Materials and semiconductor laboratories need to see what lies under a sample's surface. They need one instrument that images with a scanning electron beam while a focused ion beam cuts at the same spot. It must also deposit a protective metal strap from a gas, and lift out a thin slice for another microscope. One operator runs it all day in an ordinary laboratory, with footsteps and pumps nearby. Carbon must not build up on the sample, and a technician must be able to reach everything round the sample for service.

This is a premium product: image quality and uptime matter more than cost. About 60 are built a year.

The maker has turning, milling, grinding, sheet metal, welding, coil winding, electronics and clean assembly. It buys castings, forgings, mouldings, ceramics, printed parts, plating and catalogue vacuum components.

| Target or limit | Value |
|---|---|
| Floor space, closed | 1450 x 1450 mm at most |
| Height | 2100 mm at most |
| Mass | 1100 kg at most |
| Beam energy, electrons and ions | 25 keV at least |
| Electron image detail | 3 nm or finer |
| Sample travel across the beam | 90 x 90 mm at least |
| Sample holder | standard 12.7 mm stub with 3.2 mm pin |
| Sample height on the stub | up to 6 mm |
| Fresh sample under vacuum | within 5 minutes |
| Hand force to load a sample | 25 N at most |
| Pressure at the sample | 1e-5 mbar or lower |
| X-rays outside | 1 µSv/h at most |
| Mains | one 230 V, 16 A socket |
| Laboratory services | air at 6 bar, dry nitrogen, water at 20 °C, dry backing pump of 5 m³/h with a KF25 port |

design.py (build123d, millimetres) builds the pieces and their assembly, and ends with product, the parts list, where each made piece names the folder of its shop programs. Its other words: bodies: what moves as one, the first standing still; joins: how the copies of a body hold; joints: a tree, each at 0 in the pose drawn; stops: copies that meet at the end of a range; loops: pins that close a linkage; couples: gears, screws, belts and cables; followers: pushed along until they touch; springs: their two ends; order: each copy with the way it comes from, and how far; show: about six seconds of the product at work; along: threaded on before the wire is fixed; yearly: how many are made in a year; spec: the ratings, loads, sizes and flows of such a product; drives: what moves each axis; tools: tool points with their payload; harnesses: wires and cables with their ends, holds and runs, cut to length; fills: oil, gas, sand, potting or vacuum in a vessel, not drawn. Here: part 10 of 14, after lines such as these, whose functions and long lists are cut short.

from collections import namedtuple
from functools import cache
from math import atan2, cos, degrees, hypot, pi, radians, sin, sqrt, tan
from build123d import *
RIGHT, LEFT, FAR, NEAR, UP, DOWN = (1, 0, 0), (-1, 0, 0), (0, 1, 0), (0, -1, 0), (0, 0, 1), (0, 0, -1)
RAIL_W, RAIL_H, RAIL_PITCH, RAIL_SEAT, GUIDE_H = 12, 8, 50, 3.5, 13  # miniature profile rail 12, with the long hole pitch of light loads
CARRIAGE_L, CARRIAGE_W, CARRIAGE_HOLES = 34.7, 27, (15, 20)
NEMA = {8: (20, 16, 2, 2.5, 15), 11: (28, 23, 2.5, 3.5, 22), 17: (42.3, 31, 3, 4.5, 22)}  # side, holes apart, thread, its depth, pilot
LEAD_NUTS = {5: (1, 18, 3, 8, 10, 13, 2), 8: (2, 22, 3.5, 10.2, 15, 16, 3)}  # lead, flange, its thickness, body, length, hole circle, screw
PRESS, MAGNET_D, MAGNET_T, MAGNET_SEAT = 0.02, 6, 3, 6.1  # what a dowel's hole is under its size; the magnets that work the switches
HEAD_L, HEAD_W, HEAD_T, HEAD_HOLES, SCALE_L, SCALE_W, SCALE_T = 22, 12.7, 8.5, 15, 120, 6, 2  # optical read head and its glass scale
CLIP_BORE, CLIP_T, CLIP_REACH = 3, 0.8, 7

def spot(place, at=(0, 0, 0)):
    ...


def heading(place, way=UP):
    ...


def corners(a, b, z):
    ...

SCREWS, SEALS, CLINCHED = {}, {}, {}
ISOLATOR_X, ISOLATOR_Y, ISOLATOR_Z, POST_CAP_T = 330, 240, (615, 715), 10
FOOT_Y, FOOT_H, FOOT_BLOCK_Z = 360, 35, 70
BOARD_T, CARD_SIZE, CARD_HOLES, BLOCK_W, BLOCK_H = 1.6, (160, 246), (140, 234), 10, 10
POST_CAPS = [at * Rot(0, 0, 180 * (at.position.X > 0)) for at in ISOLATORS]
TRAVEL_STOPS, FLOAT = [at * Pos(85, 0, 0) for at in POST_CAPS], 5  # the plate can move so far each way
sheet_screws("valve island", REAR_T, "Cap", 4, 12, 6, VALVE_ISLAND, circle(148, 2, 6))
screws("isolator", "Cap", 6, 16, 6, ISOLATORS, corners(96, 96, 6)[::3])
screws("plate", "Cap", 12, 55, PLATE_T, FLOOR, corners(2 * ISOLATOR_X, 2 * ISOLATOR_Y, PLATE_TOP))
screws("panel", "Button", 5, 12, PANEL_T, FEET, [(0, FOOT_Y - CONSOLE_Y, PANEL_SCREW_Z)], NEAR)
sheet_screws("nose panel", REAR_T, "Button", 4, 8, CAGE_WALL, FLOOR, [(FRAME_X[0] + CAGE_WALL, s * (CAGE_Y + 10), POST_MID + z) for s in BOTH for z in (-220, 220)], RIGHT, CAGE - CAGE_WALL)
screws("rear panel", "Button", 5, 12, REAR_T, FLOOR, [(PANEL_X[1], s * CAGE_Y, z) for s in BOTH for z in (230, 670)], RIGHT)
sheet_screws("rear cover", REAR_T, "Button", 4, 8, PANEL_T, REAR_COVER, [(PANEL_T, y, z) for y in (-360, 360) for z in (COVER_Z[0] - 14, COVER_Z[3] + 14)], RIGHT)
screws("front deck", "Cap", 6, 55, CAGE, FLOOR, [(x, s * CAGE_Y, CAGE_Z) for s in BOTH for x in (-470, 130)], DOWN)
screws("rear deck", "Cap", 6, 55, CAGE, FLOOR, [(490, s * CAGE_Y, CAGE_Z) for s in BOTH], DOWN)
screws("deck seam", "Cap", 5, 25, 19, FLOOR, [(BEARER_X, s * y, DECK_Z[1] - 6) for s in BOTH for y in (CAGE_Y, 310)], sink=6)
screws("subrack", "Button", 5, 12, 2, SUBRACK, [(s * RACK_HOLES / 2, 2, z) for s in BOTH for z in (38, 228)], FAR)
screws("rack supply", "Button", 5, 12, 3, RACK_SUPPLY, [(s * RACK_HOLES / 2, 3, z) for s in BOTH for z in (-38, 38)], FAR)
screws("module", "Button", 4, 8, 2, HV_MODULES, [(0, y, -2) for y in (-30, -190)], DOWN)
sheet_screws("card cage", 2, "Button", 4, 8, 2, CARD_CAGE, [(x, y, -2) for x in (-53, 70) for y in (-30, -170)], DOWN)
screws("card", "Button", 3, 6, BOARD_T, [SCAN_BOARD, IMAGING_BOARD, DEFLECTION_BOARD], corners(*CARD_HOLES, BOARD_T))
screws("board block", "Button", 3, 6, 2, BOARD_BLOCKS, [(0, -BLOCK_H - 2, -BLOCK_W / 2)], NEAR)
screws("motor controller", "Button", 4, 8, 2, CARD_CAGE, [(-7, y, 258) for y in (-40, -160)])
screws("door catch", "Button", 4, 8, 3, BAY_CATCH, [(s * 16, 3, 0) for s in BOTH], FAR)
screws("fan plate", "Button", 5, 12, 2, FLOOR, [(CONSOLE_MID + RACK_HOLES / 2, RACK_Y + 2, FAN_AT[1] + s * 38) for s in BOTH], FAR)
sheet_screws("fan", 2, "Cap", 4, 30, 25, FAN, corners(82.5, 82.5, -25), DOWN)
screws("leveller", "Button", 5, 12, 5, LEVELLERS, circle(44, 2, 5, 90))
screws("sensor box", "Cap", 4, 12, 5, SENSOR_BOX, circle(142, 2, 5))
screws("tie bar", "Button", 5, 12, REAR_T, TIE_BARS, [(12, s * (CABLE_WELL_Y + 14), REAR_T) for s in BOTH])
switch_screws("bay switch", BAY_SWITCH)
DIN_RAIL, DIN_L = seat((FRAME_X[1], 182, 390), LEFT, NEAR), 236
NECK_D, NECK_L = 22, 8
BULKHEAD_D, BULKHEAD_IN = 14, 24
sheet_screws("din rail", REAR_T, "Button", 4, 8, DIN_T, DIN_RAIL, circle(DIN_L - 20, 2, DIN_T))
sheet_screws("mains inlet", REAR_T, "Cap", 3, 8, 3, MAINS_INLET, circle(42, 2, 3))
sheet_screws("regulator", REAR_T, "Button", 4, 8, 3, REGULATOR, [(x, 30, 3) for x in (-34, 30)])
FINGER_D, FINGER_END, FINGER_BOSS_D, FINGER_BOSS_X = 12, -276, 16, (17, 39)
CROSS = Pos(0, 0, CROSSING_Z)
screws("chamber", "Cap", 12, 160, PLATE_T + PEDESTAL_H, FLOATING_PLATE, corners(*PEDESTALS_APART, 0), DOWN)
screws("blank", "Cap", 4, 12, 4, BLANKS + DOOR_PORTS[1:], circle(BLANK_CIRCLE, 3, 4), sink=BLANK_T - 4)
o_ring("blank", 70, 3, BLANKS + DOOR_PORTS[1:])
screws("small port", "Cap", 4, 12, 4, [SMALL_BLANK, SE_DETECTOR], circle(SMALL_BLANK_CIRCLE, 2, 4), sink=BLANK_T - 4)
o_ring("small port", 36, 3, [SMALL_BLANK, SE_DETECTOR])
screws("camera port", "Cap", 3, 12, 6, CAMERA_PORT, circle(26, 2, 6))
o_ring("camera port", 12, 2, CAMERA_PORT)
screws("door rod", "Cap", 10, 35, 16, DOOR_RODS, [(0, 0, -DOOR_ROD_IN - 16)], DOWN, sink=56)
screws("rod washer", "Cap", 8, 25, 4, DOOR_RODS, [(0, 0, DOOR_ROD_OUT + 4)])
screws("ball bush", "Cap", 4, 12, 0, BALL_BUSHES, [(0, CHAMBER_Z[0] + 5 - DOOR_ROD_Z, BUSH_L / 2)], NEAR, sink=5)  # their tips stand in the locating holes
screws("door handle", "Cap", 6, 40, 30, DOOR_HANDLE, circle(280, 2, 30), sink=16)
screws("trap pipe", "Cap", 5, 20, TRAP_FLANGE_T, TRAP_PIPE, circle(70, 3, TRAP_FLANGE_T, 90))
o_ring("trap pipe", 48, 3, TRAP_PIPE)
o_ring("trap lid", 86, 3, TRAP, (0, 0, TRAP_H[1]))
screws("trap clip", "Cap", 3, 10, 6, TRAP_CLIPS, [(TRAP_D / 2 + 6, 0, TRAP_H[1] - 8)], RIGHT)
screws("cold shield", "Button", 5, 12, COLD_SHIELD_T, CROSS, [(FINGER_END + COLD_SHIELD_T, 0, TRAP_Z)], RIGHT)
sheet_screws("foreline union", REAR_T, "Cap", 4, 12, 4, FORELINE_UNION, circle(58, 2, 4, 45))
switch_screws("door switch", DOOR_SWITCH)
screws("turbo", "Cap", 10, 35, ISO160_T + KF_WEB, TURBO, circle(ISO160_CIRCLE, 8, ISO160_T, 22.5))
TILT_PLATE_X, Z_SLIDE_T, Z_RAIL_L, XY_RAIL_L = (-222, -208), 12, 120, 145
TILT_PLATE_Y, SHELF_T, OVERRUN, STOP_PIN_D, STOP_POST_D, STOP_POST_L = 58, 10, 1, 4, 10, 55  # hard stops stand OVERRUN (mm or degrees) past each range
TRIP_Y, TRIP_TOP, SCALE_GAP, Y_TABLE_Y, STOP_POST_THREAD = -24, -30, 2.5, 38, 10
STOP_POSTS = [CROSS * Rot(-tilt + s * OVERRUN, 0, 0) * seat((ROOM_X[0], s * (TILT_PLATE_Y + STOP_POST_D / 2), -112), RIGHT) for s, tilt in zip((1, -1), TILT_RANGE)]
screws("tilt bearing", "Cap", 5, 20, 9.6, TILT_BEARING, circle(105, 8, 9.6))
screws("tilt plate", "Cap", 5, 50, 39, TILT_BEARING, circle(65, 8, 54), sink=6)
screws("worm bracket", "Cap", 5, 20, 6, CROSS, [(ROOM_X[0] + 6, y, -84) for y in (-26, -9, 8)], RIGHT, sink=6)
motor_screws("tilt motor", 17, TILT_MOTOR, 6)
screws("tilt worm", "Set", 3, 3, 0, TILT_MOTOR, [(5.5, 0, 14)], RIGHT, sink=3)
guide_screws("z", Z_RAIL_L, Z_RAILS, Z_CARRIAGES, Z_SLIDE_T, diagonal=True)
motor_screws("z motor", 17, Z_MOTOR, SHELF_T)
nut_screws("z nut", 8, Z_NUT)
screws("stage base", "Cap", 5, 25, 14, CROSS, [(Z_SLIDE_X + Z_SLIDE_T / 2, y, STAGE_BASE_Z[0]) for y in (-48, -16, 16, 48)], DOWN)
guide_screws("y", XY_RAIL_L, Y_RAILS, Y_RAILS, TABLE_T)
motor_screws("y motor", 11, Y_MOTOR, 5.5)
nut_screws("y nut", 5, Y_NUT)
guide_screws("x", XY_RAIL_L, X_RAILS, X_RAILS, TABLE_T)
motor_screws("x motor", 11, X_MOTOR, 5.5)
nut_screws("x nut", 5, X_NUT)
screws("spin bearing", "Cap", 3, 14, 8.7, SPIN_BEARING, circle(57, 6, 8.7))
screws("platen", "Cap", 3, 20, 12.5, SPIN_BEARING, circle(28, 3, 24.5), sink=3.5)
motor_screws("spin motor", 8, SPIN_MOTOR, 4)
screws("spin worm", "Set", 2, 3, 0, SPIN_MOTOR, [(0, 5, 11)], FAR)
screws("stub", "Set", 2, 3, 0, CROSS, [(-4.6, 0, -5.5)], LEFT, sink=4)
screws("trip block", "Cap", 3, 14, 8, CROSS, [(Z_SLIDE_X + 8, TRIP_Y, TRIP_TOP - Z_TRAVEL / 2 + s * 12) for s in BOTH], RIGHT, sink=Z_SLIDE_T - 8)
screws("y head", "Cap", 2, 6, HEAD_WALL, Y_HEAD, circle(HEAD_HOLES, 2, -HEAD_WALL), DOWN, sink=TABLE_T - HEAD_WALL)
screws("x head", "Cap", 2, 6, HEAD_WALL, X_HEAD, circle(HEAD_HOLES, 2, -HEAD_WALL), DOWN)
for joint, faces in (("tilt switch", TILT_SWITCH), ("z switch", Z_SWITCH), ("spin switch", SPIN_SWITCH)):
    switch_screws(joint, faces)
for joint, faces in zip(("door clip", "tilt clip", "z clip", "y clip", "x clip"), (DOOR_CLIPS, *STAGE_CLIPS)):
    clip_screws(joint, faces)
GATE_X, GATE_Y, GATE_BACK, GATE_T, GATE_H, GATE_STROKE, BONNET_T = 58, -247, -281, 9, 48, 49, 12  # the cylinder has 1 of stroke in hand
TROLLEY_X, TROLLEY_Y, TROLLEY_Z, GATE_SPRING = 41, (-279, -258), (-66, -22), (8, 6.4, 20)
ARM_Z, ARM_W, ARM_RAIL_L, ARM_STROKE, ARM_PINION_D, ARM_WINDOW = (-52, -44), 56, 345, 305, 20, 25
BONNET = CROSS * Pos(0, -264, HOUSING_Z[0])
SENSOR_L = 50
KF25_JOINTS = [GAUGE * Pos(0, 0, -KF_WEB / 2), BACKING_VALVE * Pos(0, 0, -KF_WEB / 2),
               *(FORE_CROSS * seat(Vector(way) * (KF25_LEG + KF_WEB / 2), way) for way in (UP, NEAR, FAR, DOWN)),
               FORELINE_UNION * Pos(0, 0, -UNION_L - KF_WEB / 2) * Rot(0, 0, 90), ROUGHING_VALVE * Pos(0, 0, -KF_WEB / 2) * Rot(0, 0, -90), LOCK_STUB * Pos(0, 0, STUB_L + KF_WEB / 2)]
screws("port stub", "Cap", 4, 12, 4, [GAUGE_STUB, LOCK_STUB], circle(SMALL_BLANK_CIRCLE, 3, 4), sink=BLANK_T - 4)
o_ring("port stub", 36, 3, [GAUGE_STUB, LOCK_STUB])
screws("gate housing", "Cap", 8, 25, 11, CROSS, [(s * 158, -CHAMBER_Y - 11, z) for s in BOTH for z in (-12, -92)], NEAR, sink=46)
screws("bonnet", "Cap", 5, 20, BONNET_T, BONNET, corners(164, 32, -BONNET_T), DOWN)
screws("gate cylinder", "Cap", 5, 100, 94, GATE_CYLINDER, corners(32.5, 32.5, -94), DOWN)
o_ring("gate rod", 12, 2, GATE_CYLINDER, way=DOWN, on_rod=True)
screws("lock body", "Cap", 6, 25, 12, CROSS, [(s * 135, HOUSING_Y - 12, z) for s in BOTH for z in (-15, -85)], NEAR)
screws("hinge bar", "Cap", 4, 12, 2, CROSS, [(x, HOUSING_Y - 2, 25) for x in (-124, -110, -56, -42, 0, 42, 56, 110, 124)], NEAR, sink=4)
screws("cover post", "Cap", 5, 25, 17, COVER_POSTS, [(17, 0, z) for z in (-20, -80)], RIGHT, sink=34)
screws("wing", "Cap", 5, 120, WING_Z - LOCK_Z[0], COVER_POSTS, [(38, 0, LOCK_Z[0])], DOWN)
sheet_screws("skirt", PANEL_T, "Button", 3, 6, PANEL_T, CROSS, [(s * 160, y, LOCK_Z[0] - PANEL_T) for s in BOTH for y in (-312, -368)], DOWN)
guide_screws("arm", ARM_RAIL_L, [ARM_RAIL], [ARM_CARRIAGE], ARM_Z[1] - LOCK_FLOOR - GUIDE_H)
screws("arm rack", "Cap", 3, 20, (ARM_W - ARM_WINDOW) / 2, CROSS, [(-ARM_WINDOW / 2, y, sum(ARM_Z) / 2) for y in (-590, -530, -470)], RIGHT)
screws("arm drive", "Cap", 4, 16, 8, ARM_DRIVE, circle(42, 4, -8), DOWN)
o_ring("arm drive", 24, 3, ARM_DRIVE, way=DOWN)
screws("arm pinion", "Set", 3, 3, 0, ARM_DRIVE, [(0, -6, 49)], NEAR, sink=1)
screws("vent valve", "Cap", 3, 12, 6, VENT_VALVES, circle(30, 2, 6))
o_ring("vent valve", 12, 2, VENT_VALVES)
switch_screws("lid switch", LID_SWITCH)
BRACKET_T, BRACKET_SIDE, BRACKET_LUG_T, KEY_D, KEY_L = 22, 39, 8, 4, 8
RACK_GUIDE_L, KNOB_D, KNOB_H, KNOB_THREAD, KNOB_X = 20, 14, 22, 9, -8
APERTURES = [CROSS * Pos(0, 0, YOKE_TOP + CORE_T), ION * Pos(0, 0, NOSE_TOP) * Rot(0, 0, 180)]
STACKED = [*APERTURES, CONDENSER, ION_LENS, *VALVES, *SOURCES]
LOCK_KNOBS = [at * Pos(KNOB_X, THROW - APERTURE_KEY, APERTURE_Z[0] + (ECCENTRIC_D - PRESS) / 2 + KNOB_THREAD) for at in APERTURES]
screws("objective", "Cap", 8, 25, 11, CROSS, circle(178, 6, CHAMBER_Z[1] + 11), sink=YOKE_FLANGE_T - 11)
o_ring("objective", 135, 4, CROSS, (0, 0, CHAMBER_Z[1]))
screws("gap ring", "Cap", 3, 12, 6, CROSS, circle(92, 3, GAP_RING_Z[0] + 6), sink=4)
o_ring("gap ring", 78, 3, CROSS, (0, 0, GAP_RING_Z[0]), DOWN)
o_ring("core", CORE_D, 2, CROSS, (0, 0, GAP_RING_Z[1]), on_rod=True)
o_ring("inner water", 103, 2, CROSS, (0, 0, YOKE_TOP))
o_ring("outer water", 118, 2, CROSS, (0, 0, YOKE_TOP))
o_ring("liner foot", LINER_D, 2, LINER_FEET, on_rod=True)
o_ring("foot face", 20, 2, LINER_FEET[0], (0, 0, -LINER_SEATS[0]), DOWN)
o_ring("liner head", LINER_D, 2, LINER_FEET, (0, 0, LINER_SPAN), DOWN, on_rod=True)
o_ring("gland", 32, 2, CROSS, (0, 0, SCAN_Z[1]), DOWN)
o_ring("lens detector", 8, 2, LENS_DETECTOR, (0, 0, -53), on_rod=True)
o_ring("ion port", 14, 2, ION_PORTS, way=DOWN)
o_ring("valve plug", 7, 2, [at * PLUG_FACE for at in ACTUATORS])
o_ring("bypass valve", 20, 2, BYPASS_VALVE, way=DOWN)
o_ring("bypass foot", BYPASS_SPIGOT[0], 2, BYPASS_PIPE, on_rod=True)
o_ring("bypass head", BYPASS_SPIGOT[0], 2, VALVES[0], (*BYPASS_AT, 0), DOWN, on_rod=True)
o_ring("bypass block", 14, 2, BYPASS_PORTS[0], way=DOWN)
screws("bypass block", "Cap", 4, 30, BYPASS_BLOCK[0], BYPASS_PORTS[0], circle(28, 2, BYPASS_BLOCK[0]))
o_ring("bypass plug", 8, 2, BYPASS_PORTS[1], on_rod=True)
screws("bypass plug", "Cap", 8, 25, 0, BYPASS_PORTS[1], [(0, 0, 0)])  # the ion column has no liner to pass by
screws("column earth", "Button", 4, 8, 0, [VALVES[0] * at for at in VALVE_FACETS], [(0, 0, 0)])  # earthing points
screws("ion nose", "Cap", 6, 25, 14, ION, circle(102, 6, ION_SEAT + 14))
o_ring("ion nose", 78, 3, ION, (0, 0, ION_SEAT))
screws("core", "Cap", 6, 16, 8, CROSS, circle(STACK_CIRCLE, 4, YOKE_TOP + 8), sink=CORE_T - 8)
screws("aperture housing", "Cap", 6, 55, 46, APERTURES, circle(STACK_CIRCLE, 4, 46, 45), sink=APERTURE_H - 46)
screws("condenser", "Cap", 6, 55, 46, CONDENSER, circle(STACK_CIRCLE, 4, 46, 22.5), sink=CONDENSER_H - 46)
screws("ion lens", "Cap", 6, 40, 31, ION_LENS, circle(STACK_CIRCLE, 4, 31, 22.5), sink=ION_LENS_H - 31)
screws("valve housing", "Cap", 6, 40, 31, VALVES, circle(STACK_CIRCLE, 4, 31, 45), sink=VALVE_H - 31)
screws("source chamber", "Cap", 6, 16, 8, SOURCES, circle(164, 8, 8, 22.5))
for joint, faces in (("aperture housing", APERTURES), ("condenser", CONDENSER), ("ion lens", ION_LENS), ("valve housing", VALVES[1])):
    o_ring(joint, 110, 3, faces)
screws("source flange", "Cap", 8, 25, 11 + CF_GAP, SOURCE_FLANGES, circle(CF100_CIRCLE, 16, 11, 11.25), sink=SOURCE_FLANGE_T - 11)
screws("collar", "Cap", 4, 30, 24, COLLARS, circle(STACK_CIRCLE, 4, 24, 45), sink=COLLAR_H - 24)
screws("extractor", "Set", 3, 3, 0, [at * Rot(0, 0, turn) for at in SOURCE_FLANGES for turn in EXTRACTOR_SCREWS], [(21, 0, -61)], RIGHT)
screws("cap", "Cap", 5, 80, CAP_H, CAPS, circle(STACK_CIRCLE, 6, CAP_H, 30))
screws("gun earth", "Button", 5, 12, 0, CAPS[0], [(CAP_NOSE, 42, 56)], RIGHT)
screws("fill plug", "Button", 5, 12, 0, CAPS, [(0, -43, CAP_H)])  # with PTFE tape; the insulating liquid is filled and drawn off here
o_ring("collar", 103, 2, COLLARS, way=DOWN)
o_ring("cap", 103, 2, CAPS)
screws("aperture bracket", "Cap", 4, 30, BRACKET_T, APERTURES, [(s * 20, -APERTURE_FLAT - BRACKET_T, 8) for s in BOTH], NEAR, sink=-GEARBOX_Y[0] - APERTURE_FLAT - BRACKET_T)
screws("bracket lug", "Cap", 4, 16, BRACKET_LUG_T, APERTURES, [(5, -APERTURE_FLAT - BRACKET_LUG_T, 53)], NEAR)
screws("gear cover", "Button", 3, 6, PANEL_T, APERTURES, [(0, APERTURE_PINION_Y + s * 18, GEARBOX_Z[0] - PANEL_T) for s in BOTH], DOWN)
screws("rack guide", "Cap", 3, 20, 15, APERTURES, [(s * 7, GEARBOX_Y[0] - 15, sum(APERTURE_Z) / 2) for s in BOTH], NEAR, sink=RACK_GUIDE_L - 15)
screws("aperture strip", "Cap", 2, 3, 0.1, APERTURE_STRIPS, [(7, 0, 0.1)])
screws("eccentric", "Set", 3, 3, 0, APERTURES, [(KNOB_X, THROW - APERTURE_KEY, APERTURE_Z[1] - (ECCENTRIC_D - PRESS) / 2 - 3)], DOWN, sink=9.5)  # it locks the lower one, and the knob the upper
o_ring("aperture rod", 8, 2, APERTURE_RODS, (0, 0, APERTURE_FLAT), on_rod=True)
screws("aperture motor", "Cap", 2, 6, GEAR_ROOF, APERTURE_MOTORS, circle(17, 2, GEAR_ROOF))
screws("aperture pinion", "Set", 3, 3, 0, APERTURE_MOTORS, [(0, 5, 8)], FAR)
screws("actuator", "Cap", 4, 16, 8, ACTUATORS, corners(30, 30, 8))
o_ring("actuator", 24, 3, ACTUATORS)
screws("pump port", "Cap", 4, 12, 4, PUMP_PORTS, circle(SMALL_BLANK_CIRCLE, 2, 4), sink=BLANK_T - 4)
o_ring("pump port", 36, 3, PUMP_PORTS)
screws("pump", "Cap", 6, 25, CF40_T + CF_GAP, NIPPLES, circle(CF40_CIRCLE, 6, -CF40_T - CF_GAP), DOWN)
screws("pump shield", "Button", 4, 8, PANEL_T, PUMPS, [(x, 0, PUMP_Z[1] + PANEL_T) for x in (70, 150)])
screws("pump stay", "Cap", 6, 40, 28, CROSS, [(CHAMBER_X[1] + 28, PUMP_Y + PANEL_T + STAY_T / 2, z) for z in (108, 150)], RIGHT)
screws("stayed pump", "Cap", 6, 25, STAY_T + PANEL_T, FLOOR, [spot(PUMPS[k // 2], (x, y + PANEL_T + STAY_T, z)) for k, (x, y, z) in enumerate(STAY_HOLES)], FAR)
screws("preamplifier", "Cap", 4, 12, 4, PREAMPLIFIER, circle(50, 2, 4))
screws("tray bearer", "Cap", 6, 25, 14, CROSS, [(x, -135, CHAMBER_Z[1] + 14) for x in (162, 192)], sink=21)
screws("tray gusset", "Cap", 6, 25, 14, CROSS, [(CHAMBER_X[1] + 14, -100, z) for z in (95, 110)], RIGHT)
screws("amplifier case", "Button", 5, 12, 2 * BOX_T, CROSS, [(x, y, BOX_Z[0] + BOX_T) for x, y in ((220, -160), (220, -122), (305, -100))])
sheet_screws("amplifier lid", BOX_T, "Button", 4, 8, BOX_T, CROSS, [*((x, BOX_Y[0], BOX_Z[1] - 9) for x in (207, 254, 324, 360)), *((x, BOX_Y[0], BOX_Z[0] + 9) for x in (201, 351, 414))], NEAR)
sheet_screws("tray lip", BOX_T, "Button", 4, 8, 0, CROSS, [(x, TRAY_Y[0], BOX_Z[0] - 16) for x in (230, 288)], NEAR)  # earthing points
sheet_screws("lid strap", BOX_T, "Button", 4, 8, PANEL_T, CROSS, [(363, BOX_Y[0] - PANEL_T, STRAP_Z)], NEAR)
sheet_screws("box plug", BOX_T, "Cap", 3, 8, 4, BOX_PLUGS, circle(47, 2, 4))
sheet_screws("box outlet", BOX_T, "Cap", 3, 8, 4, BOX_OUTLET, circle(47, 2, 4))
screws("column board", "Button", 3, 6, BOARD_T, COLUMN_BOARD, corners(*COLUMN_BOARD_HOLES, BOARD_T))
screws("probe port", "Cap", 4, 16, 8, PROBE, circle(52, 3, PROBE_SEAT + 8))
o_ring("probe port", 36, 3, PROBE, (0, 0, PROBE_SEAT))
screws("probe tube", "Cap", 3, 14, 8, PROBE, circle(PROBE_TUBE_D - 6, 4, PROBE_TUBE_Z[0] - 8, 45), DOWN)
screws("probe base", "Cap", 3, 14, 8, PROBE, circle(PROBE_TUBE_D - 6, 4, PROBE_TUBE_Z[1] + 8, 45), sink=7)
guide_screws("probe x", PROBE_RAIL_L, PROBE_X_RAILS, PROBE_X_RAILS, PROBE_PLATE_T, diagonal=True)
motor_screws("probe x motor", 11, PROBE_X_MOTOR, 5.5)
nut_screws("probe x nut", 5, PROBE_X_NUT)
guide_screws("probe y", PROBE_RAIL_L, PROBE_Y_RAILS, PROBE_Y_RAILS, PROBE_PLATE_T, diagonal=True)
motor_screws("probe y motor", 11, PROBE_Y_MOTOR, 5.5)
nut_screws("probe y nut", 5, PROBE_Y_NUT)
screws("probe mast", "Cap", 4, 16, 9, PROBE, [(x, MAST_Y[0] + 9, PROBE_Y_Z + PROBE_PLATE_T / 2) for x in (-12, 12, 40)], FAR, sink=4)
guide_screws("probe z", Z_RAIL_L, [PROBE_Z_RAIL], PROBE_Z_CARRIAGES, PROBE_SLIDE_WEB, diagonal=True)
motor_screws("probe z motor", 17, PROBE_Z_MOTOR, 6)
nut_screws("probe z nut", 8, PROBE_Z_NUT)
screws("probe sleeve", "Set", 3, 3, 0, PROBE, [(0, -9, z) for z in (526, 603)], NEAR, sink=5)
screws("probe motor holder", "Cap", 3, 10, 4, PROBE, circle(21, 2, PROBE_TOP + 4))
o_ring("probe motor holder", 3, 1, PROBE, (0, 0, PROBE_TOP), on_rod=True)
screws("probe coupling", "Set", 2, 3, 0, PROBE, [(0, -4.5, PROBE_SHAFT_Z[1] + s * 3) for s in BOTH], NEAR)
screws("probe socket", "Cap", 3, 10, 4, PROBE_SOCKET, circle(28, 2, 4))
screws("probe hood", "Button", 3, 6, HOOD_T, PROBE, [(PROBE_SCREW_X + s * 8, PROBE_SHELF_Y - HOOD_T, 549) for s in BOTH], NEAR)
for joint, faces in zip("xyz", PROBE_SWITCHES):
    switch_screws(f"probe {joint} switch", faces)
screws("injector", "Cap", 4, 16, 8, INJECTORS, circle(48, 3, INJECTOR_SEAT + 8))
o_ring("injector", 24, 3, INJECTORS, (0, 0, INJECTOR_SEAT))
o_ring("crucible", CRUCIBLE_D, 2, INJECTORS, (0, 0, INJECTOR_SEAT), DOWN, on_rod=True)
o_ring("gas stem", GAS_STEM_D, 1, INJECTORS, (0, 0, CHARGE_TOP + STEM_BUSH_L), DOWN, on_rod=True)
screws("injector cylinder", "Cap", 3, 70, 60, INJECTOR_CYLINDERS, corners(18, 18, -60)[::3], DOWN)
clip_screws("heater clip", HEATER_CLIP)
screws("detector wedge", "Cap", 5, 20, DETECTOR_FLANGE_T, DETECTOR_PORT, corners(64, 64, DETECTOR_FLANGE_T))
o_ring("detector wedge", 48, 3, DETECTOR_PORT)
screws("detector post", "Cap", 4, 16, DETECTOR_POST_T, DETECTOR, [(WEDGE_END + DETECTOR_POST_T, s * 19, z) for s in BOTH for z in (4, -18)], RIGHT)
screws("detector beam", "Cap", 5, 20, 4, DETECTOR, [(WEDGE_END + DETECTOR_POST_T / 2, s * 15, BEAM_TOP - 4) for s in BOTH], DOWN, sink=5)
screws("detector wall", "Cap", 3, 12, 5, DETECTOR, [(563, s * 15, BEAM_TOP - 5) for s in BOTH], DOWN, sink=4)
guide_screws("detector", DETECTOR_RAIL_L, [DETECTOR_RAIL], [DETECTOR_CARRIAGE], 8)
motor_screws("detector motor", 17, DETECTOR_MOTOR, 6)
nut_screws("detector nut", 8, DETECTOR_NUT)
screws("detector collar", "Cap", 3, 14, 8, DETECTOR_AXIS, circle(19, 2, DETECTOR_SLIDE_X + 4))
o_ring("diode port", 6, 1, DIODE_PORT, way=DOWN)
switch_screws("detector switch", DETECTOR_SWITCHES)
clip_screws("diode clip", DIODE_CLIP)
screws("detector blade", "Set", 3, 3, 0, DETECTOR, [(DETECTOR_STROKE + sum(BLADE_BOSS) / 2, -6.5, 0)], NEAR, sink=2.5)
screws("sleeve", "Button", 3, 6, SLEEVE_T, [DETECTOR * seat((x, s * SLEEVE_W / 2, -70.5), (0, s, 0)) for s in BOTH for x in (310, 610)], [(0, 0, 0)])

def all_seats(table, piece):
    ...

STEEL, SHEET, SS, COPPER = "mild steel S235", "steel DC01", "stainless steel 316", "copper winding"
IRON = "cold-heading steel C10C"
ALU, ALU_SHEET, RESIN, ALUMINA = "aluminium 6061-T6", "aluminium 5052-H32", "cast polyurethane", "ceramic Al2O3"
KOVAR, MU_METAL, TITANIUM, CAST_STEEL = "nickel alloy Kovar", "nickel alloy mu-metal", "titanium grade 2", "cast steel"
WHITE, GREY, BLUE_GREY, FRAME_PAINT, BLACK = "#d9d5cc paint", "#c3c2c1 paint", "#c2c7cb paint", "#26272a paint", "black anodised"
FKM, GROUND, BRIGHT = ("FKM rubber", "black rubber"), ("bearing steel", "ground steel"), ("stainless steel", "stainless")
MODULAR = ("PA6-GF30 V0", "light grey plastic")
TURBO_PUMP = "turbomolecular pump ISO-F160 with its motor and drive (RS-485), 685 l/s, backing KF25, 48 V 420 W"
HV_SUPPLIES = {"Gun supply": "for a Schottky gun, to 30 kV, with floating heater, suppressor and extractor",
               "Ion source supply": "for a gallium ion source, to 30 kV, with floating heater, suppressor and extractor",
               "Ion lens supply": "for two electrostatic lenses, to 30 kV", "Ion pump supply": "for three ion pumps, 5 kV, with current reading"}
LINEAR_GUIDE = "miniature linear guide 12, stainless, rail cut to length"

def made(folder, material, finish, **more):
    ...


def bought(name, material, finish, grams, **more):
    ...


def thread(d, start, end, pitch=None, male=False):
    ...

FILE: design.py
def threads_of(key, depth):
    joint = SCREWS[key]
    return [thread(joint.d, spot(at, (0, 0, -joint.grip)), spot(at, (0, 0, -joint.grip - depth))) for at in joint.seats]


def stepper(name, size, grams):
    _, apart, d, deep, _ = NEMA[size]
    return bought(name, "steel and copper", "blackened steel", grams, threads=[thread(d, (x, y, 0), (x, y, -deep)) for x, y, _ in corners(apart, apart, 0)])


def panel_switch(piece, name, finish, grams, head_grams):
    neck = lambda male: [thread(NECK_D, (0, 0, 0), (0, 0, NECK_L), 1, male)]
    return {piece: bought(name, MODULAR[0], "black plastic", grams, threads=neck(True)), f"{piece} head": bought(name, MODULAR[0], finish, head_grams, threads=neck(False))}


def feedthrough(rating):
    return bought(f"vacuum feedthrough M14 x 1 with its plug, {rating}", "stainless steel and ceramic", "stainless", 80, threads=[thread(14, (0, 0, 0), (0, 0, -10), 1, True)])


def screw_drive(size, d):
    return f"stepper motor {size} with lead screw Tr{d}x{LEAD_NUTS[d][0]}, cut to length, and nut, 24 V, vacuum grade"


def lead_screw(size, d, length):
    return bought(screw_drive(size, d), *BRIGHT, round(0.005 * d * d * (length + 30)))


def lead_nut(size, d):
    return bought(screw_drive(size, d), "bronze", "bronze", {5: 7, 8: 12}[d])


def rail(length):
    return bought(LINEAR_GUIDE, *BRIGHT, round(0.65 * length))


def each(name, count):
    return [f"{name}-{k}" for k in range(1, count + 1)]


def copies(table, key, frame=None):
    """The names of an entry's screws or seals, with their places."""
    item, before = table[key], list(table)[:list(table).index(key)]
    first = 1 + len(all_seats({other: table[other] for other in before}, item.piece))
    return {f"{item.piece}-{first + k}": at for k, at in enumerate(all_seats({key: item}, item.piece)) if frame in (None, k // len(item.seats))}


def screws_of(*keys):
    return [name for key in keys for name in copies(SCREWS, key)]


def put(names, way=None, travel=60):
    return {"put": [names] if isinstance(names, str) else names, **({"from": list(way), "travel": travel} if way else {})}


def group(name, steps, way, travel=60):
    return [{"group": name, "steps": steps}, put("@" + name, way, travel)]


def led(names, *moves):
    """A step with several moves (way, travel), from the place outward."""
    return {**put(names), "path": [[round(travel * v, 4) for v in way] for way, travel in moves]}


def fasten(key, frame=None, aside=None, out=None, lift=0):
    """Screws that have no straight way come in from out, or from their own side along aside of their frame."""
    joint, ways = SCREWS[key], {}
    for k, (name, at) in enumerate(copies(SCREWS, key, frame).items()):
        if aside:
            side = -1 if joint.seats[k % len(joint.seats)].position.dot(Vector(aside)) < -0.01 else 1
            out = heading(joint.frames[frame or 0], tuple(side * v for v in aside))
        ways.setdefault((tuple(heading(at)), out and tuple(out)), []).append(name)
    travel = lift or joint.length + joint.sink + 1
    return [led(names, (way, travel), (side, 50)) if side else put(names, way, travel) for (way, side), names in ways.items()]


def seal(key, frame=None, travel=10):
    return [put(name, heading(at), travel) for name, at in copies(SEALS, key, frame).items()]


def nuts_of(*keys):
    return [name for key in keys for name in copies(CLINCHED, key)]


def dowels(k):
    """The pair under the housing at STACKED[k]."""
    return put([f"Column dowel-{2 * k + n}" for n in (1, 2)], heading(STACKED[k]), 10)


def clinched(sheet, nuts, way):
    """The first steps of a group: a sheet piece and its press nuts."""
    return [put(sheet), put(nuts, way, 8)]


def flanged(names, key, frame=0, travel=60, aside=None):
    """An O-ring, the piece that seals on it, and its screws."""
    return [*seal(key, frame, travel), put(names, heading(SEALS[key].frames[frame] * SEALS[key].seats[0]), travel), *fasten(key, frame, aside)]


def ringed(name, way, travel, *rings):
    """A piece that comes with O-rings (key, frame) in its own grooves."""
    return group(name.lower(), [put(name), *(step for ring in rings for step in seal(*ring, 70))], way, travel)


def clamped(size, k, at):
    return [put(f"KF{size} clamp-{2 * k - 1}", heading(at, FAR), 35), put(f"KF{size} clamp-{2 * k}", heading(at, NEAR), 35), put(f"KF{size} bolt-{k}", heading(at, RIGHT), 15)]


def kf_joint(k, name, way, travel=60):
    return [put([f"KF25 ring-{k}", f"KF25 seal-{k}"], way, travel), put(name, way, travel), *clamped(25, k, KF25_JOINTS[k - 1])]


Slide, CARRIAGES = namedtuple("Slide", "rails carriages motor screw nut"), each("Guide carriage", 16)

SLIDES = {
    "z": Slide(each("Z rail", 2), CARRIAGES[:4], "Feed motor-1", "Z screw-1", "Feed nut-1"),
    "y": Slide(each("XY rail", 2), CARRIAGES[4:6], "XY motor-1", "XY screw-1", "XY nut-1"),
    "x": Slide(each("XY rail", 4)[2:], CARRIAGES[6:8], "XY motor-2", "XY screw-2", "XY nut-2"),
    "arm": Slide(["Arm rail-1"], CARRIAGES[8:9], None, None, None),
    "probe x": Slide(each("Probe XY rail", 2), CARRIAGES[9:11], "XY motor-3", "Probe XY screw-1", "XY nut-3"),
    "probe y": Slide(each("Probe XY rail", 4)[2:], CARRIAGES[11:13], "XY motor-4", "Probe XY screw-2", "XY nut-4"),
    "probe z": Slide(["Z rail-3"], CARRIAGES[13:15], "Feed motor-2", "Probe Z screw-1", "Feed nut-2"),
    "detector": Slide(["Detector rail-1"], CARRIAGES[15:], "Feed motor-3", "Detector screw-1", "Feed nut-3"),
}


def railed(key):
    """Rails are screwed down, then their carriages slide on from one end."""
    at = SCREWS[key + " rail"].frames[0]
    return [put(SLIDES[key].rails, heading(at)), *fasten(key + " rail"), put(SLIDES[key].carriages, heading(at, LEFT), 130)]


def captive_rail(key, way):
    """A rail that comes with its carriage, which is pushed aside for the screws under it."""
    names = SLIDES[key].rails + SLIDES[key].carriages
    middle, slider = SCREWS[key + " rail"].frames[0].position, SCREWS[key + " carriage"].frames[0].position
    under = [screw for screw, at in copies(SCREWS, key + " rail").items() if (at.position - slider).length <= RAIL_PITCH / 2]
    return [put(names, way), put([screw for screw in screws_of(key + " rail") if screw not in under], UP, 9), {**put(under, UP, 9), "aside": {names[1]: spot(Pos(middle - slider))}}]


def screw_driven(key, nut_out=None, motor_out=None):
    motor, nut = SCREWS[key + " motor"].frames[0], SCREWS[key + " nut"].frames[0]
    return [put(SLIDES[key].nut, heading(nut), 12), *fasten(key + " nut", out=nut_out),
            put([SLIDES[key].motor, SLIDES[key].screw], heading(motor, DOWN), 230), *fasten(key + " motor", out=motor_out)]


PIECES = {
    "Base rail": made("base_rail", STEEL, FRAME_PAINT),
    "Base beam": made("base_beam", STEEL, FRAME_PAINT),
    "Isolator post": made("isolator_post", STEEL, FRAME_PAINT),
    "Post cap": made("post_cap", STEEL, FRAME_PAINT, threads=[thread(12, *(spot(POST_CAPS[0].inverse() * TRAVEL_STOPS[0], (0, 0, z)) for z in (0, -POST_CAP_T)))]),
    "Front post": made("front_post", STEEL, FRAME_PAINT),
    "Rear post": made("rear_post", STEEL, FRAME_PAINT),
    "Top rail": made("top_rail", STEEL, FRAME_PAINT),
    "Top beam": made("top_beam", STEEL, FRAME_PAINT),
    "Deck bearer": made("deck_bearer", STEEL, FRAME_PAINT),
    "Foot block": made("foot_block", STEEL, FRAME_PAINT, threads=[thread(16, (0, 0, FOOT_BLOCK_Z), (0, 0, FOOT_BLOCK_Z + 30), 2)]),
    "Panel hook": made("panel_hook", STEEL, FRAME_PAINT),
    "Rack upright": made("rack_upright", STEEL, FRAME_PAINT),
    "Hinge hanger": made("hinge_hanger", STEEL, FRAME_PAINT),
    "Hinge lug": made("hinge_lug", STEEL, FRAME_PAINT),
    "Levelling foot": bought("rigid machine foot M16 x 80, steel base 80, 1000 kg", "steel", "zinc steel", 560, threads=[thread(16, (0, 0, FOOT_H), (0, 0, FOOT_H + 80), 2, True)]),
    "Foot nut": {"bought": "ISO4032 M16"},
    "Air isolator": bought("pneumatic isolator, 300 kg at 6 bar, 2 Hz", "aluminium and rubber", "black paint", 2300, threads=[thread(12, (0, 0, 100), (0, 0, 80))]),
    "Levelling valve": bought("levelling valve for air isolators, plunger type, 0.25 mm, push-in 6", "aluminium", "aluminium", 160),
    "Travel stop": made("travel_stop", "steel C45", "zinc steel", threads=[thread(12, (0, 0, -3.5), (0, 0, -14), male=True)]),
    "Sensor box": bought("remote input and output box, eight M8 ports, 24 V 2 W", "PBT and electronics", "black plastic", 150),
    "Floating plate": made("floating_plate", STEEL, FRAME_PAINT),
    "Tie bar": made("tie_bar", SHEET, "zinc steel"),
    "Front deck": made("front_deck", RESIN, WHITE),
    "Rear deck": made("rear_deck", RESIN, WHITE),
    "Deck insert": {"bought": "INSERT M6x12"},
    "Nose panel": made("nose_panel", SHEET, "#33363a paint"),
    "Side panel": made("side_panel", SHEET, WHITE),
    "Bay front panel": made("bay_front_panel", SHEET, WHITE),
    "Bay rear panel": made("bay_rear_panel", SHEET, WHITE),
    "Bay door": made("bay_door", SHEET, WHITE),
    "Hinge pin": {"bought": "ISO2338 5x20"},
    "Door catch": bought("magnetic door catch, 40 N", "plastic and ferrite", "black plastic", 18),
    "Door stay": made("door_stay", STEEL, "zinc steel"),
    "Stay bracket": made("stay_bracket", SHEET, WHITE),
    "Stay pillar": bought("hexagon pillar M5 x 10, male and female", "steel", "zinc steel", 7, threads=[thread(5, (0, 0, 10), (0, 0, 16), male=True), thread(5, (0, 0, 0), (0, 0, 7))]),
    "Shoulder screw": bought("slotted shoulder screw M5, shoulder 6 x 4", *BRIGHT, 4, threads=[thread(5, (0, 0, 0), (0, 0, -6), male=True)]),
    "Guard switch": bought("magnetic interlock switch 26 x 8 x 5, 24 V, with lead", "PBT", "black plastic", 4),
    "Switch magnet": {"bought": f"MAGNET {MAGNET_D}x{MAGNET_T}"},
    "Rear panel": made("rear_panel", SHEET, WHITE),
    "Rear cover": made("rear_cover", SHEET, WHITE),
    "Cover cheek": made("cover_cheek", SHEET, WHITE),
    "Mounting rail": bought(f"top hat rail 35 x 7.5, {DIN_L} long", "steel", "zinc steel", 70),
    "End stop": bought("end stop for a 35 rail, with clamp screw", *MODULAR, 9),
    "Breaker": bought("miniature circuit breaker, two poles, C13, 230 V", *MODULAR, 230),
    "Control supply": bought("rail power supply, 230 V to 24 V, 15 W", *MODULAR, 150),
    "Safety relay": bought("emergency stop relay, two inputs of two channels, 24 V 2 W", MODULAR[0], "yellow plastic", 190),
    "Contactor": bought("contactor for a 35 rail, 25 A, coil 24 V 5 W", *MODULAR, 480),
    "Rail terminal": bought("feed-through terminal for a 35 rail, 2.5 mm2", *MODULAR, 8),
    "Heater relay": bought("solid state relay for a 35 rail, three outputs with N and PE terminals, 230 V 5 A, input 24 V", *MODULAR, 190),
    "Mains inlet": bought("appliance inlet C20, 16 A 250 V, tabs 6.3", MODULAR[0], "black plastic", 22),
    **panel_switch("Main switch", "rotary load switch, two poles, 20 A 250 V, for a 22 hole, lockable", "black plastic", 100, 30),
    **panel_switch("Stop button", "emergency stop button for a 22 hole, two break contacts", "red plastic", 45, 25),
    **panel_switch("Network socket", "RJ45 panel coupler for a 22 hole, Cat6, with its ring nut", "black plastic", 14, 4),
    "Earth stud": {"bought": "STUD M6x20"},
    "Earth nut": {"bought": "ISO4032 M6"},
    "Bulkhead union": bought("push-in bulkhead union, tube 6, M14 x 1, with nut", "brass", "nickel", 24, threads=[thread(BULKHEAD_D, (0, 0, 0), (0, 0, 4 - BULKHEAD_IN), 1, True)]),
    "Bulkhead nut": bought("push-in bulkhead union, tube 6, M14 x 1, with nut", "brass", "nickel", 3, threads=[thread(BULKHEAD_D, (0, 0, 0), (0, 0, 4), 1)]),
    "Nitrogen branch": bought("Y branch, female M14 x 1, push-in for two tubes 6", "brass and PBT", "black plastic", 14, threads=[thread(BULKHEAD_D, (0, 0, 12 - BULKHEAD_IN), (0, 0, -BULKHEAD_IN), 1)]),
    "Air regulator": bought("filter regulator with gauge and four outlets, 8 bar, push-in 6", "aluminium and plastic", "aluminium", 340),
    "Vent valve": bought("solenoid vacuum vent valve on a flange, normally shut, 24 V 2 W, push-in 6", *BRIGHT, 150),
    "Subrack": made("subrack", ALU_SHEET, "aluminium"),
    "Card cage": made("card_cage", ALU_SHEET, "aluminium"),
    "Board block": bought("board mounting block 10 x 10 x 14, two M3", "zinc", "zinc steel", 8, threads=[thread(3, (0, 0, 0), (0, 0, -BLOCK_W)), *threads_of("board block", 6)]),
    "Scan board": made("scan_board", "FR4", "green plastic"),
    "Imaging board": made("imaging_board", "FR4", "green plastic"),
    "Deflection board": made("deflection_board", "FR4", "green plastic"),
    **{name: bought(f"plug-in high voltage supply, 24 V in, {job}, RS-485, 60 W", "aluminium and potted electronics", GREY, 3800, threads=threads_of("module", 8))
       for name, job in HV_SUPPLIES.items()},
    "Motor controller": bought("modular PLC with motor drives for 16 axes, switched and analogue inputs and outputs, RS-485 and two Ethernet ports, 24 V 250 W", "aluminium and electronics", GREY, 2600, threads=threads_of("motor controller", 8)),
    "Rack supply": bought("19 inch 2U power supply, 230 V to 24 V and 48 V, 1500 W", "steel and electronics", GREY, 9000),
    "Valve island": bought("valve island, ten 5/2 solenoid valves, 24 V 1 W each, push-in 6", "aluminium and plastic", "aluminium", 750),
    "Fan plate": made("fan_plate", ALU_SHEET, "aluminium"),
    "Fan frame": bought("fan with brushless motor, 92 x 25, 24 V 3 W, 87 m3/h", "PBT", "black plastic", 50),
    "Fan rotor": bought("fan with brushless motor, 92 x 25, 24 V 3 W, 87 m3/h", "PBT", "black plastic", 34),
    "Pedestal": made("pedestal", STEEL, FRAME_PAINT),
    "Chamber": made("chamber", CAST_STEEL, WHITE, inside="nickel"),
    "Chamber door": made("chamber_door", CAST_STEEL, WHITE, inside="nickel",
                         threads=[thread(6, spot(CROSS.inverse() * at), spot(CROSS.inverse() * at, (0, 0, -STOP_POST_THREAD - 1.5))) for at in STOP_POSTS]),
    "Door seal": bought("O-ring 410 x 5.3, FKM", *FKM, 53),
    "Door rod": made("door_rod", "steel C45", "ground steel"),
    "Ball bush": bought("self-aligning linear ball bush 30 x 47 x 68, ten tracks, with locating hole, 8100 N, static 5900 N", *GROUND, 200),
    "Door buffer": bought("buffer ring 41 x 30 x 6, polyurethane 90 Shore A", "rubber PU", "black rubber", 4.5),
    "Rod washer": bought("shaft end washer 42 x 9 x 4", *BRIGHT, 41),
    "Door handle": bought("bar handle 340, holes 280 apart", "aluminium", "aluminium", 300),
    "Port blank": made("port_blank", STEEL, WHITE),
    "Small blank": made("small_blank", STEEL, WHITE),
    "Stage feedthrough": bought("vacuum feedthrough, 2 x D-sub 25, 3 A", *BRIGHT, 600),
    "Electron detector": bought("secondary electron detector: cage, scintillator, light guide, photomultiplier, 24 V 3 W", SS, BLACK, 650),
    "Chamber camera": bought("infrared camera with lamp on a vacuum flange, oblique view, 12 V 1 W over coax", *BRIGHT, 65),
    "Port stub": made("port_stub", SS, "stainless"),
    "Chamber gauge": bought("vacuum gauge KF25, wide range, cold cathode, 24 V 2 W", *BRIGHT, 900),
    "Trap flange": made("trap_flange", SS, "stainless"),
    "Trap pipe": made("trap_pipe", SS, "stainless"),
    "Trap stub": made("trap_stub", SS, "stainless"),
    "Trap vessel": made("trap_vessel", SS, "stainless"),
    "Nitrogen can": made("nitrogen_can", "copper OFHC", "copper"),
    "Can cover": made("can_cover", SS, "stainless"),
    "Can neck": made("can_neck", SS, "stainless"),
    "Trap floor": made("trap_floor", SS, "stainless"),
    "Trap lid": made("trap_lid", SS, "stainless"),
    "Finger boss": made("finger_boss", "copper OFHC", "copper", threads=[thread(8, (0, 0, FINGER_BOSS_X[1]), (0, 0, FINGER_BOSS_X[1] - 14))]),
    "Cold finger": made("cold_finger", "copper OFHC", "copper", threads=[thread(8, (0, 0, FINGER_BOSS_X[1]), (0, 0, FINGER_BOSS_X[1] - 12), male=True)]),
    "Cold shield": made("cold_shield", "copper OFHC", "copper"),
    "Trap cap": made("trap_cap", "acetal (POM)", "black plastic"),
    "Trap clip": bought("toggle clip 55 x 12, stainless", *BRIGHT, 20),
    "KF40 ring": bought("centering ring KF40, stainless with FKM O-ring", *BRIGHT, 6),
    "KF40 seal": bought("centering ring KF40, stainless with FKM O-ring", *FKM, 5.4),
    "KF40 clamp": bought("hinged clamp for KF40, two halves and a swing bolt", "aluminium", "aluminium", 33),
    "KF40 bolt": bought("hinged clamp for KF40, two halves and a swing bolt", *BRIGHT, 16),
    "Turbo case": bought(TURBO_PUMP, *BRIGHT, 12360),
    "Turbo rotor": bought(TURBO_PUMP, "aluminium", "aluminium", 1800),
    "ISO160 ring": bought("centering ring ISO160, stainless with FKM O-ring", *BRIGHT, 83),
    "ISO160 seal": bought("centering ring ISO160, stainless with FKM O-ring", *FKM, 21),
    "Angle valve": bought("vacuum angle valve KF25, air to open", "aluminium", "aluminium", 278),
    "Foreline cross": bought("four-way KF25 cross with a cube centre, legs 50", *BRIGHT, 260),
    "Pirani gauge": bought("vacuum gauge KF25, Pirani, 24 V 1 W", SS, GREY, 115),
    "Foreline hose": bought("vacuum bellows hose KF25, 600 long", *BRIGHT, 220, flexible=True),
    "Lock hose": bought("vacuum bellows hose KF25, 700 long", *BRIGHT, 250, flexible=True),
    "Foreline union": made("foreline_union", SS, "stainless"),
    "KF25 ring": bought("centering ring KF25, stainless with FKM O-ring", *BRIGHT, 7.6),
    "KF25 seal": bought("centering ring KF25, stainless with FKM O-ring", *FKM, 3.8),
    "KF25 clamp": bought("hinged clamp for KF25, two halves and a swing bolt", "aluminium", "aluminium", 26),
    "KF25 bolt": bought("hinged clamp for KF25, two halves and a swing bolt", *BRIGHT, 16),
    "Tilt bearing outer": bought("bolted crossed roller bearing 55 x 120 x 15, static 29.5 kN", *GROUND, 631),
    "Tilt bearing inner": bought("bolted crossed roller bearing 55 x 120 x 15, static 29.5 kN", *GROUND, 369, threads=threads_of("tilt plate", 15)),
    "Tilt wheel": bought("worm reducer set, module 1, 120 to 1", "bronze", "bronze", 1350),
    "Tilt worm": bought("worm reducer set, module 1, 120 to 1", *BRIGHT, 115, threads=threads_of("tilt worm", 5)),
    "Worm bush": bought("plain bush 8 x 12 x 6, PEEK", "PEEK", "tan plastic", 0.5),
    "Worm bracket": made("worm_bracket", ALU, "aluminium"),
    "Tilt motor": stepper("vacuum stepper motor 17, 42 x 40, 24 V, 0.42 N m", 17, 280),
    "Tilt motor shaft": bought("vacuum stepper motor 17, 42 x 40, 24 V, 0.42 N m", *BRIGHT, 9),
    "Tilt plate": made("tilt_plate", ALU, "aluminium"),
    "Z rail": rail(Z_RAIL_L),
    "XY rail": rail(XY_RAIL_L),
    "Guide carriage": bought(LINEAR_GUIDE, *BRIGHT, 34, threads=[thread(3, (x, y, z), (x, y, z - 3.5)) for x, y, z in corners(*CARRIAGE_HOLES, GUIDE_H)]),
    "Feed motor": stepper(screw_drive(17, 8), 17, 214),
    "Feed nut": lead_nut(17, 8),
    "XY motor": stepper(screw_drive(11, 5), 11, 107),
    "XY nut": lead_nut(11, 5),
    "XY screw": lead_screw(11, 5, 140),
    "Z screw": lead_screw(17, 8, 100),
    "Z slide": made("z_slide", ALU, "aluminium"),
    "Stage base": made("stage_base", ALU, "aluminium"),
    "Y table": made("y_table", ALU, "aluminium"),
    "X table": made("x_table", ALU, "aluminium"),
    "Spin bearing outer": bought("bolted crossed roller bearing 20 x 70 x 12, static 8.35 kN", *GROUND, 205),
    "Spin bearing inner": bought("bolted crossed roller bearing 20 x 70 x 12, static 8.35 kN", *GROUND, 85, threads=threads_of("platen", 12)),
    "Spin wheel": bought("worm reducer set, module 0.5, 80 to 1", "bronze", "bronze", 85),
    "Spin worm": bought("worm reducer set, module 0.5, 80 to 1", *BRIGHT, 19, threads=threads_of("spin worm", 3)),
    "Spin motor": stepper("vacuum stepper motor 8, 20 x 28, 24 V, 0.016 N m", 8, 58),
    "Spin motor shaft": bought("vacuum stepper motor 8, 20 x 28, 24 V, 0.016 N m", *BRIGHT, 2),
    "Platen": made("platen", ALU, "aluminium"),
    "Sample carrier": made("sample_carrier", ALU, "aluminium"),
    "Sample stub": bought("sample pin stub 12.7, pin 3.2", "aluminium", "aluminium", 1.1),
    "Ball plunger": bought("stainless ball plunger M3 x 7, 3 N", *BRIGHT, 0.3, threads=[thread(3, (0, 0, 0), (0, 0, -7), male=True)]),
    "Index dowel": {"bought": "ISO2338 3x10", "finish": "stainless"},
    "Stop post": made("stop_post", SS, "stainless", threads=[thread(6, (0, 0, 0), (0, 0, -STOP_POST_THREAD), male=True)]),
    "Stop pin": {"bought": f"ISO2338 {STOP_PIN_D}x24", "finish": "stainless"},
    "Trip block": made("trip_block", SS, "stainless"),
    "Limit switch": bought("inductive limit switch 26 x 8 x 5, vacuum grade, 24 V, with leads", *BRIGHT, 5),
    "Glass scale": bought(f"glass scale {SCALE_L} x {SCALE_W}, pitch 0.02, with reference and limit marks", "glass", "clear", 3.6),
    "Read head": bought("optical read head with limit outputs, vacuum grade, 5 V, with leads", "aluminium and electronics", BLACK, 5, threads=threads_of("x head", 5)),
    "Cable clip": bought(f"stainless cable clip {CLIP_BORE}, for M3", *BRIGHT, 0.8),
    "Gate housing": made("gate_housing", ALU, WHITE, inside="aluminium"),
    "Gate": made("gate", "aluminium 7075-T6", "aluminium"),
    "Gate trolley": made("gate_trolley", "phosphor bronze", "bronze", threads=[thread(8, (0, BONNET.position.Y, TROLLEY_Z[0]), (0, BONNET.position.Y, TROLLEY_Z[0] + 14))]),
    "Gate axle": bought("precision shaft 5 k5 x 130, hardened stainless 440C", *BRIGHT, 20),
    "Gate wheel": bought("ball bearing S625 5 x 16 x 5, stainless, vacuum grease, static 530 N", *BRIGHT, 5),
    "Gate spring": made("gate_spring", "stainless steel 304", "stainless"),
    "Gate stem": made("gate_stem", SS, "stainless", threads=[thread(8, (0, 0, 0), (0, 0, -12), male=True), thread(8, (0, 0, 10), (0, 0, 22), male=True)]),
    "Gate bonnet": made("gate_bonnet", ALU, "aluminium"),
    "Gate cylinder": bought("short-stroke pneumatic cylinder, bore 32, stroke 50, rod tapped M8", "aluminium", "aluminium", 349),
    "Gate rod": bought("short-stroke pneumatic cylinder, bore 32, stroke 50, rod tapped M8", *BRIGHT, 74, threads=[thread(8, (0, 0, GATE_STROKE + 7), (0, 0, GATE_STROKE - 7))]),
    "Slit seal": bought("O-ring 80 x 3, FKM", *FKM, 3.5),
    "Bonnet seal": bought("O-ring 110 x 3, FKM", *FKM, 4.7),
    "Lock body": made("lock_body", ALU, WHITE),
    "Lid seal": bought("O-ring 352 x 4, FKM", *FKM, 26),
    "Lock lid": made("lock_lid", ALU, BLUE_GREY),
    "Hinge bar": made("hinge_bar", STEEL, BLUE_GREY),
    "Lid washer": bought("thrust washer 5 x 11 x 0.8, acetal", "acetal (POM)", "black plastic", 0.08),
    "Right wing": made("right_wing", ALU, BLUE_GREY),
    "Left wing": made("left_wing", ALU, BLUE_GREY),
    "Right lock cover": made("right_lock_cover", SHEET, WHITE),
    "Left lock cover": made("left_lock_cover", SHEET, WHITE),
    "Cover post": made("cover_post", ALU, "aluminium"),
    "Right skirt": made("right_skirt", SHEET, WHITE),
    "Left skirt": made("left_skirt", SHEET, WHITE),
    "Skirt screen": made("skirt_screen", SHEET, "#8c8a84 paint"),
    "Arm rail": rail(ARM_RAIL_L),
    "Transfer arm": made("transfer_arm", ALU, "aluminium"),
    "Arm rack": bought("rack and pinion set, module 0.5, 40 teeth, rack 8 x 8 x 320", *BRIGHT, 160, threads=threads_of("arm rack", 5.5)),
    "Arm pinion": bought("rack and pinion set, module 0.5, 40 teeth, rack 8 x 8 x 320", "bronze", "bronze", 30, threads=threads_of("arm pinion", 3)),
    "Arm drive": bought("rotary vacuum feedthrough with stepper motor 17, shaft 6, 24 V, 0.3 N m", *BRIGHT, 620),
    "Arm drive shaft": bought("rotary vacuum feedthrough with stepper motor 17, shaft 6, 24 V, 0.3 N m", *BRIGHT, 32),
    "Arm sensor": bought("magnetic field sensor M8 x 50 with lock nut, 24 V", *BRIGHT, 18, threads=[thread(8, (0, 0, 2), (0, 0, SENSOR_L), male=True)]),
    "Gate switch": bought("cylinder switch with a clamp for the groove, 24 V, with lead", "PA6", "black plastic", 2),
    "Objective yoke": made("objective_yoke", IRON, "nickel"),
    "Pole tip": made("pole_tip", IRON, "nickel"),
    "Gap ring": made("gap_ring", SS, "stainless"),
    "Objective core": made("objective_core", IRON, "nickel"),
    "Objective coil": made("objective_coil", COPPER, "copper"),
    "Liner tube": made("liner_tube", SS, "stainless"),
    "Liner foot": made("liner_foot", SS, "stainless"),
    "Liner gland": made("liner_gland", SS, "stainless"),
    "Scan former": made("scan_former", "PEEK", "tan plastic"),
    "Suction tube": made("suction_tube", TITANIUM, "stainless"),
    "PEEK bush": bought("plain bush 5 x 7 x 3, PEEK", "PEEK", "tan plastic", 0.08),
    "Scan coil": made("scan_coil", COPPER, "copper"),
    "Lens socket": bought("round socket M20 x 1 with its plug, 14 poles, 5 A", "brass and PBT", "nickel", 60, threads=[thread(20, (0, 0, 0), (0, 0, -10), 1, True)]),
    "Water fitting": bought("push-in fitting M5 for tube 6, with its seal", "brass", "nickel", 6, threads=[thread(5, (0, 0, 0), (0, 0, -4), male=True)]),
    "Condenser housing": made("condenser_housing", IRON, "nickel"),
    "Condenser pole": made("condenser_pole", IRON, "nickel"),
    "Pole spacer": made("pole_spacer", "brass C360", "brass"),
    "Condenser coil": made("condenser_coil", COPPER, "copper"),
    "Lens detector": bought("in-lens electron detector with photomultiplier and a bias contact, 24 V 3 W", *BRIGHT, 450, threads=[thread(20, (0, 0, 0), (0, 0, -12), 1, True)]),
    "Condenser socket": bought("round socket M10 x 1 with its angle plug, 4 poles, 2 A", *BRIGHT, 90, threads=[thread(10, (0, 0, 0), (0, 0, -10), 1, True)]),
    "Heater jacket": bought("bake-out jacket with clip straps, 230 V 200 W, thermostat and thermal fuse", "silicone rubber", "#e0683c rubber", 110),
    "Ion nose": made("ion_nose", SS, "stainless"),
    "Ion lens housing": made("ion_lens_housing", SS, "stainless"),
    "Lens electrode": made("lens_electrode", SS, "stainless"),
    "Lens centre": made("lens_centre", SS, "stainless"),
    "Nose cone": made("nose_cone", SS, "stainless"),
    "Objective centre": made("objective_centre", TITANIUM, "stainless"),
    "Objective snout": made("objective_snout", SS, "stainless"),
    "Lens rod": made("lens_rod", TITANIUM, "stainless"),
    "Rod screen": made("rod_screen", SS, "stainless"),
    "Rod guide": made("rod_guide", ALUMINA, "white ceramic"),
    "Faraday cup": made("faraday_cup", TITANIUM, "stainless"),

    "Lens retainer": made("lens_retainer", SS, "stainless"),
    "Lens spacer": made("lens_spacer", ALUMINA, "white ceramic"),
    "Octopole sleeve": made("octopole_sleeve", ALUMINA, "white ceramic"),
    "Deflector sleeve": made("deflector_sleeve", ALUMINA, "white ceramic"),
    "Octopole rod": made("octopole_rod", TITANIUM, "stainless"),
    "Blanker plate": made("blanker_plate", TITANIUM, "stainless"),
    "Shield tube": made("shield_tube", MU_METAL, "nickel"),
    "Nose feedthrough": feedthrough("25 kV, short spring contact"),
    "Deflector feedthrough": feedthrough("19 poles, 500 V"),
    "Lens feedthrough": feedthrough("25 kV, long spring contact"),
    "Aperture housing": made("aperture_housing", SS, "stainless"),
    "Aperture bracket": made("aperture_bracket", ALU, "aluminium", threads=[thread(4, *(spot(APERTURES[0].inverse() * LOCK_KNOBS[0], (0, 0, z)) for z in (-2, -KNOB_THREAD)))]),
    "Aperture rod": made("aperture_rod", SS, "stainless"),
    "Aperture strip": bought("molybdenum aperture strip 25 x 5 x 0.1, five holes", "molybdenum", "stainless", 0.12),
    "Gear cover": made("gear_cover", ALU_SHEET, "aluminium"),
    "Rack guide": made("rack_guide", "brass C360", "brass"),
    "Lock knob": made("lock_knob", "brass C360", "brass", threads=[thread(4, (0, 0, 0), (0, 0, -KNOB_THREAD), male=True)]),
    "Aperture rack": bought("rack and pinion set, module 0.5, 80 teeth, round rack 8 x 50", "brass", "brass", 20, threads=[thread(4, (0, 0, 0), (0, 0, 8))]),
    "Aperture pinion": bought("rack and pinion set, module 0.5, 80 teeth, round rack 8 x 50", "brass", "brass", 80, threads=threads_of("aperture pinion", 3)),
    "Aperture motor": bought("gear motor 22 with encoder, 24 V 3 W, 0.3 N m", *BRIGHT, 80, threads=threads_of("aperture motor", 5)),
    "Aperture motor shaft": bought("gear motor 22 with encoder, 24 V 3 W, 0.3 N m", *BRIGHT, 3),
    "Valve housing": made("valve_housing", SS, "stainless"),
    "Valve seat": made("valve_seat", SS, "stainless"),
    "Valve actuator": bought("pneumatic valve actuator 60, bellows sealed, stroke 12, spring shuts", "aluminium", "aluminium", 560),
    "Valve stem": bought("pneumatic valve actuator 60, bellows sealed, stroke 12, spring shuts", *BRIGHT, 35, threads=[thread(4, (0, 0, 20), (0, 0, 11))]),
    "Valve plug": made("valve_plug", "phosphor bronze", "bronze"),
    "Source chamber": made("source_chamber", SS, "stainless"),
    "Pump nipple": made("pump_nipple", SS, "stainless"),
    "Anode": made("anode", SS, "stainless"),
    "Gun shield": made("gun_shield", MU_METAL, "nickel"),
    "Column dowel": {"bought": f"ISO2338 {KEY_D}x{KEY_L}"},
    "Aperture eccentric": made("aperture_eccentric", SS, "stainless"),
    "Key ball": bought("tooling ball 3 on a shank 2, hardened stainless", *BRIGHT, 0.2),
    "Source gasket": bought("copper gasket CF100", "copper", "copper", 58),
    "Source flange": made("source_flange", SS, "stainless"),
    "Source insulator": made("source_insulator", ALUMINA, "white ceramic"),
    "Insulator sleeve": made("insulator_sleeve", KOVAR, "nickel"),
    "Source pin": made("source_pin", KOVAR, "nickel"),
    "Electron emitter": bought("Schottky field emitter with suppressor, heater 2.4 A", "molybdenum and ceramic", "stainless", 15),
    "Ion emitter": bought("gallium liquid metal ion source with suppressor", "molybdenum and ceramic", "stainless", 15),
    "Extractor": made("extractor", TITANIUM, "stainless"),
    "Source collar": made("source_collar", ALU, "aluminium"),
    "Source cap": made("source_cap", ALU, "aluminium"),
    "Beam plug": bought("high voltage plug M20, 35 kV", "PTFE and brass", "white plastic", 60, threads=[thread(20, (0, 0, 0), (0, 0, -14), 1.5, True)]),
    "Extractor plug": bought("high voltage plug M16, 15 kV", "PTFE and brass", "white plastic", 40, threads=[thread(16, (0, 0, 0), (0, 0, -14), 1.5, True)]),
    "CF40 gasket": bought("copper gasket CF40", "copper", "copper", 14),
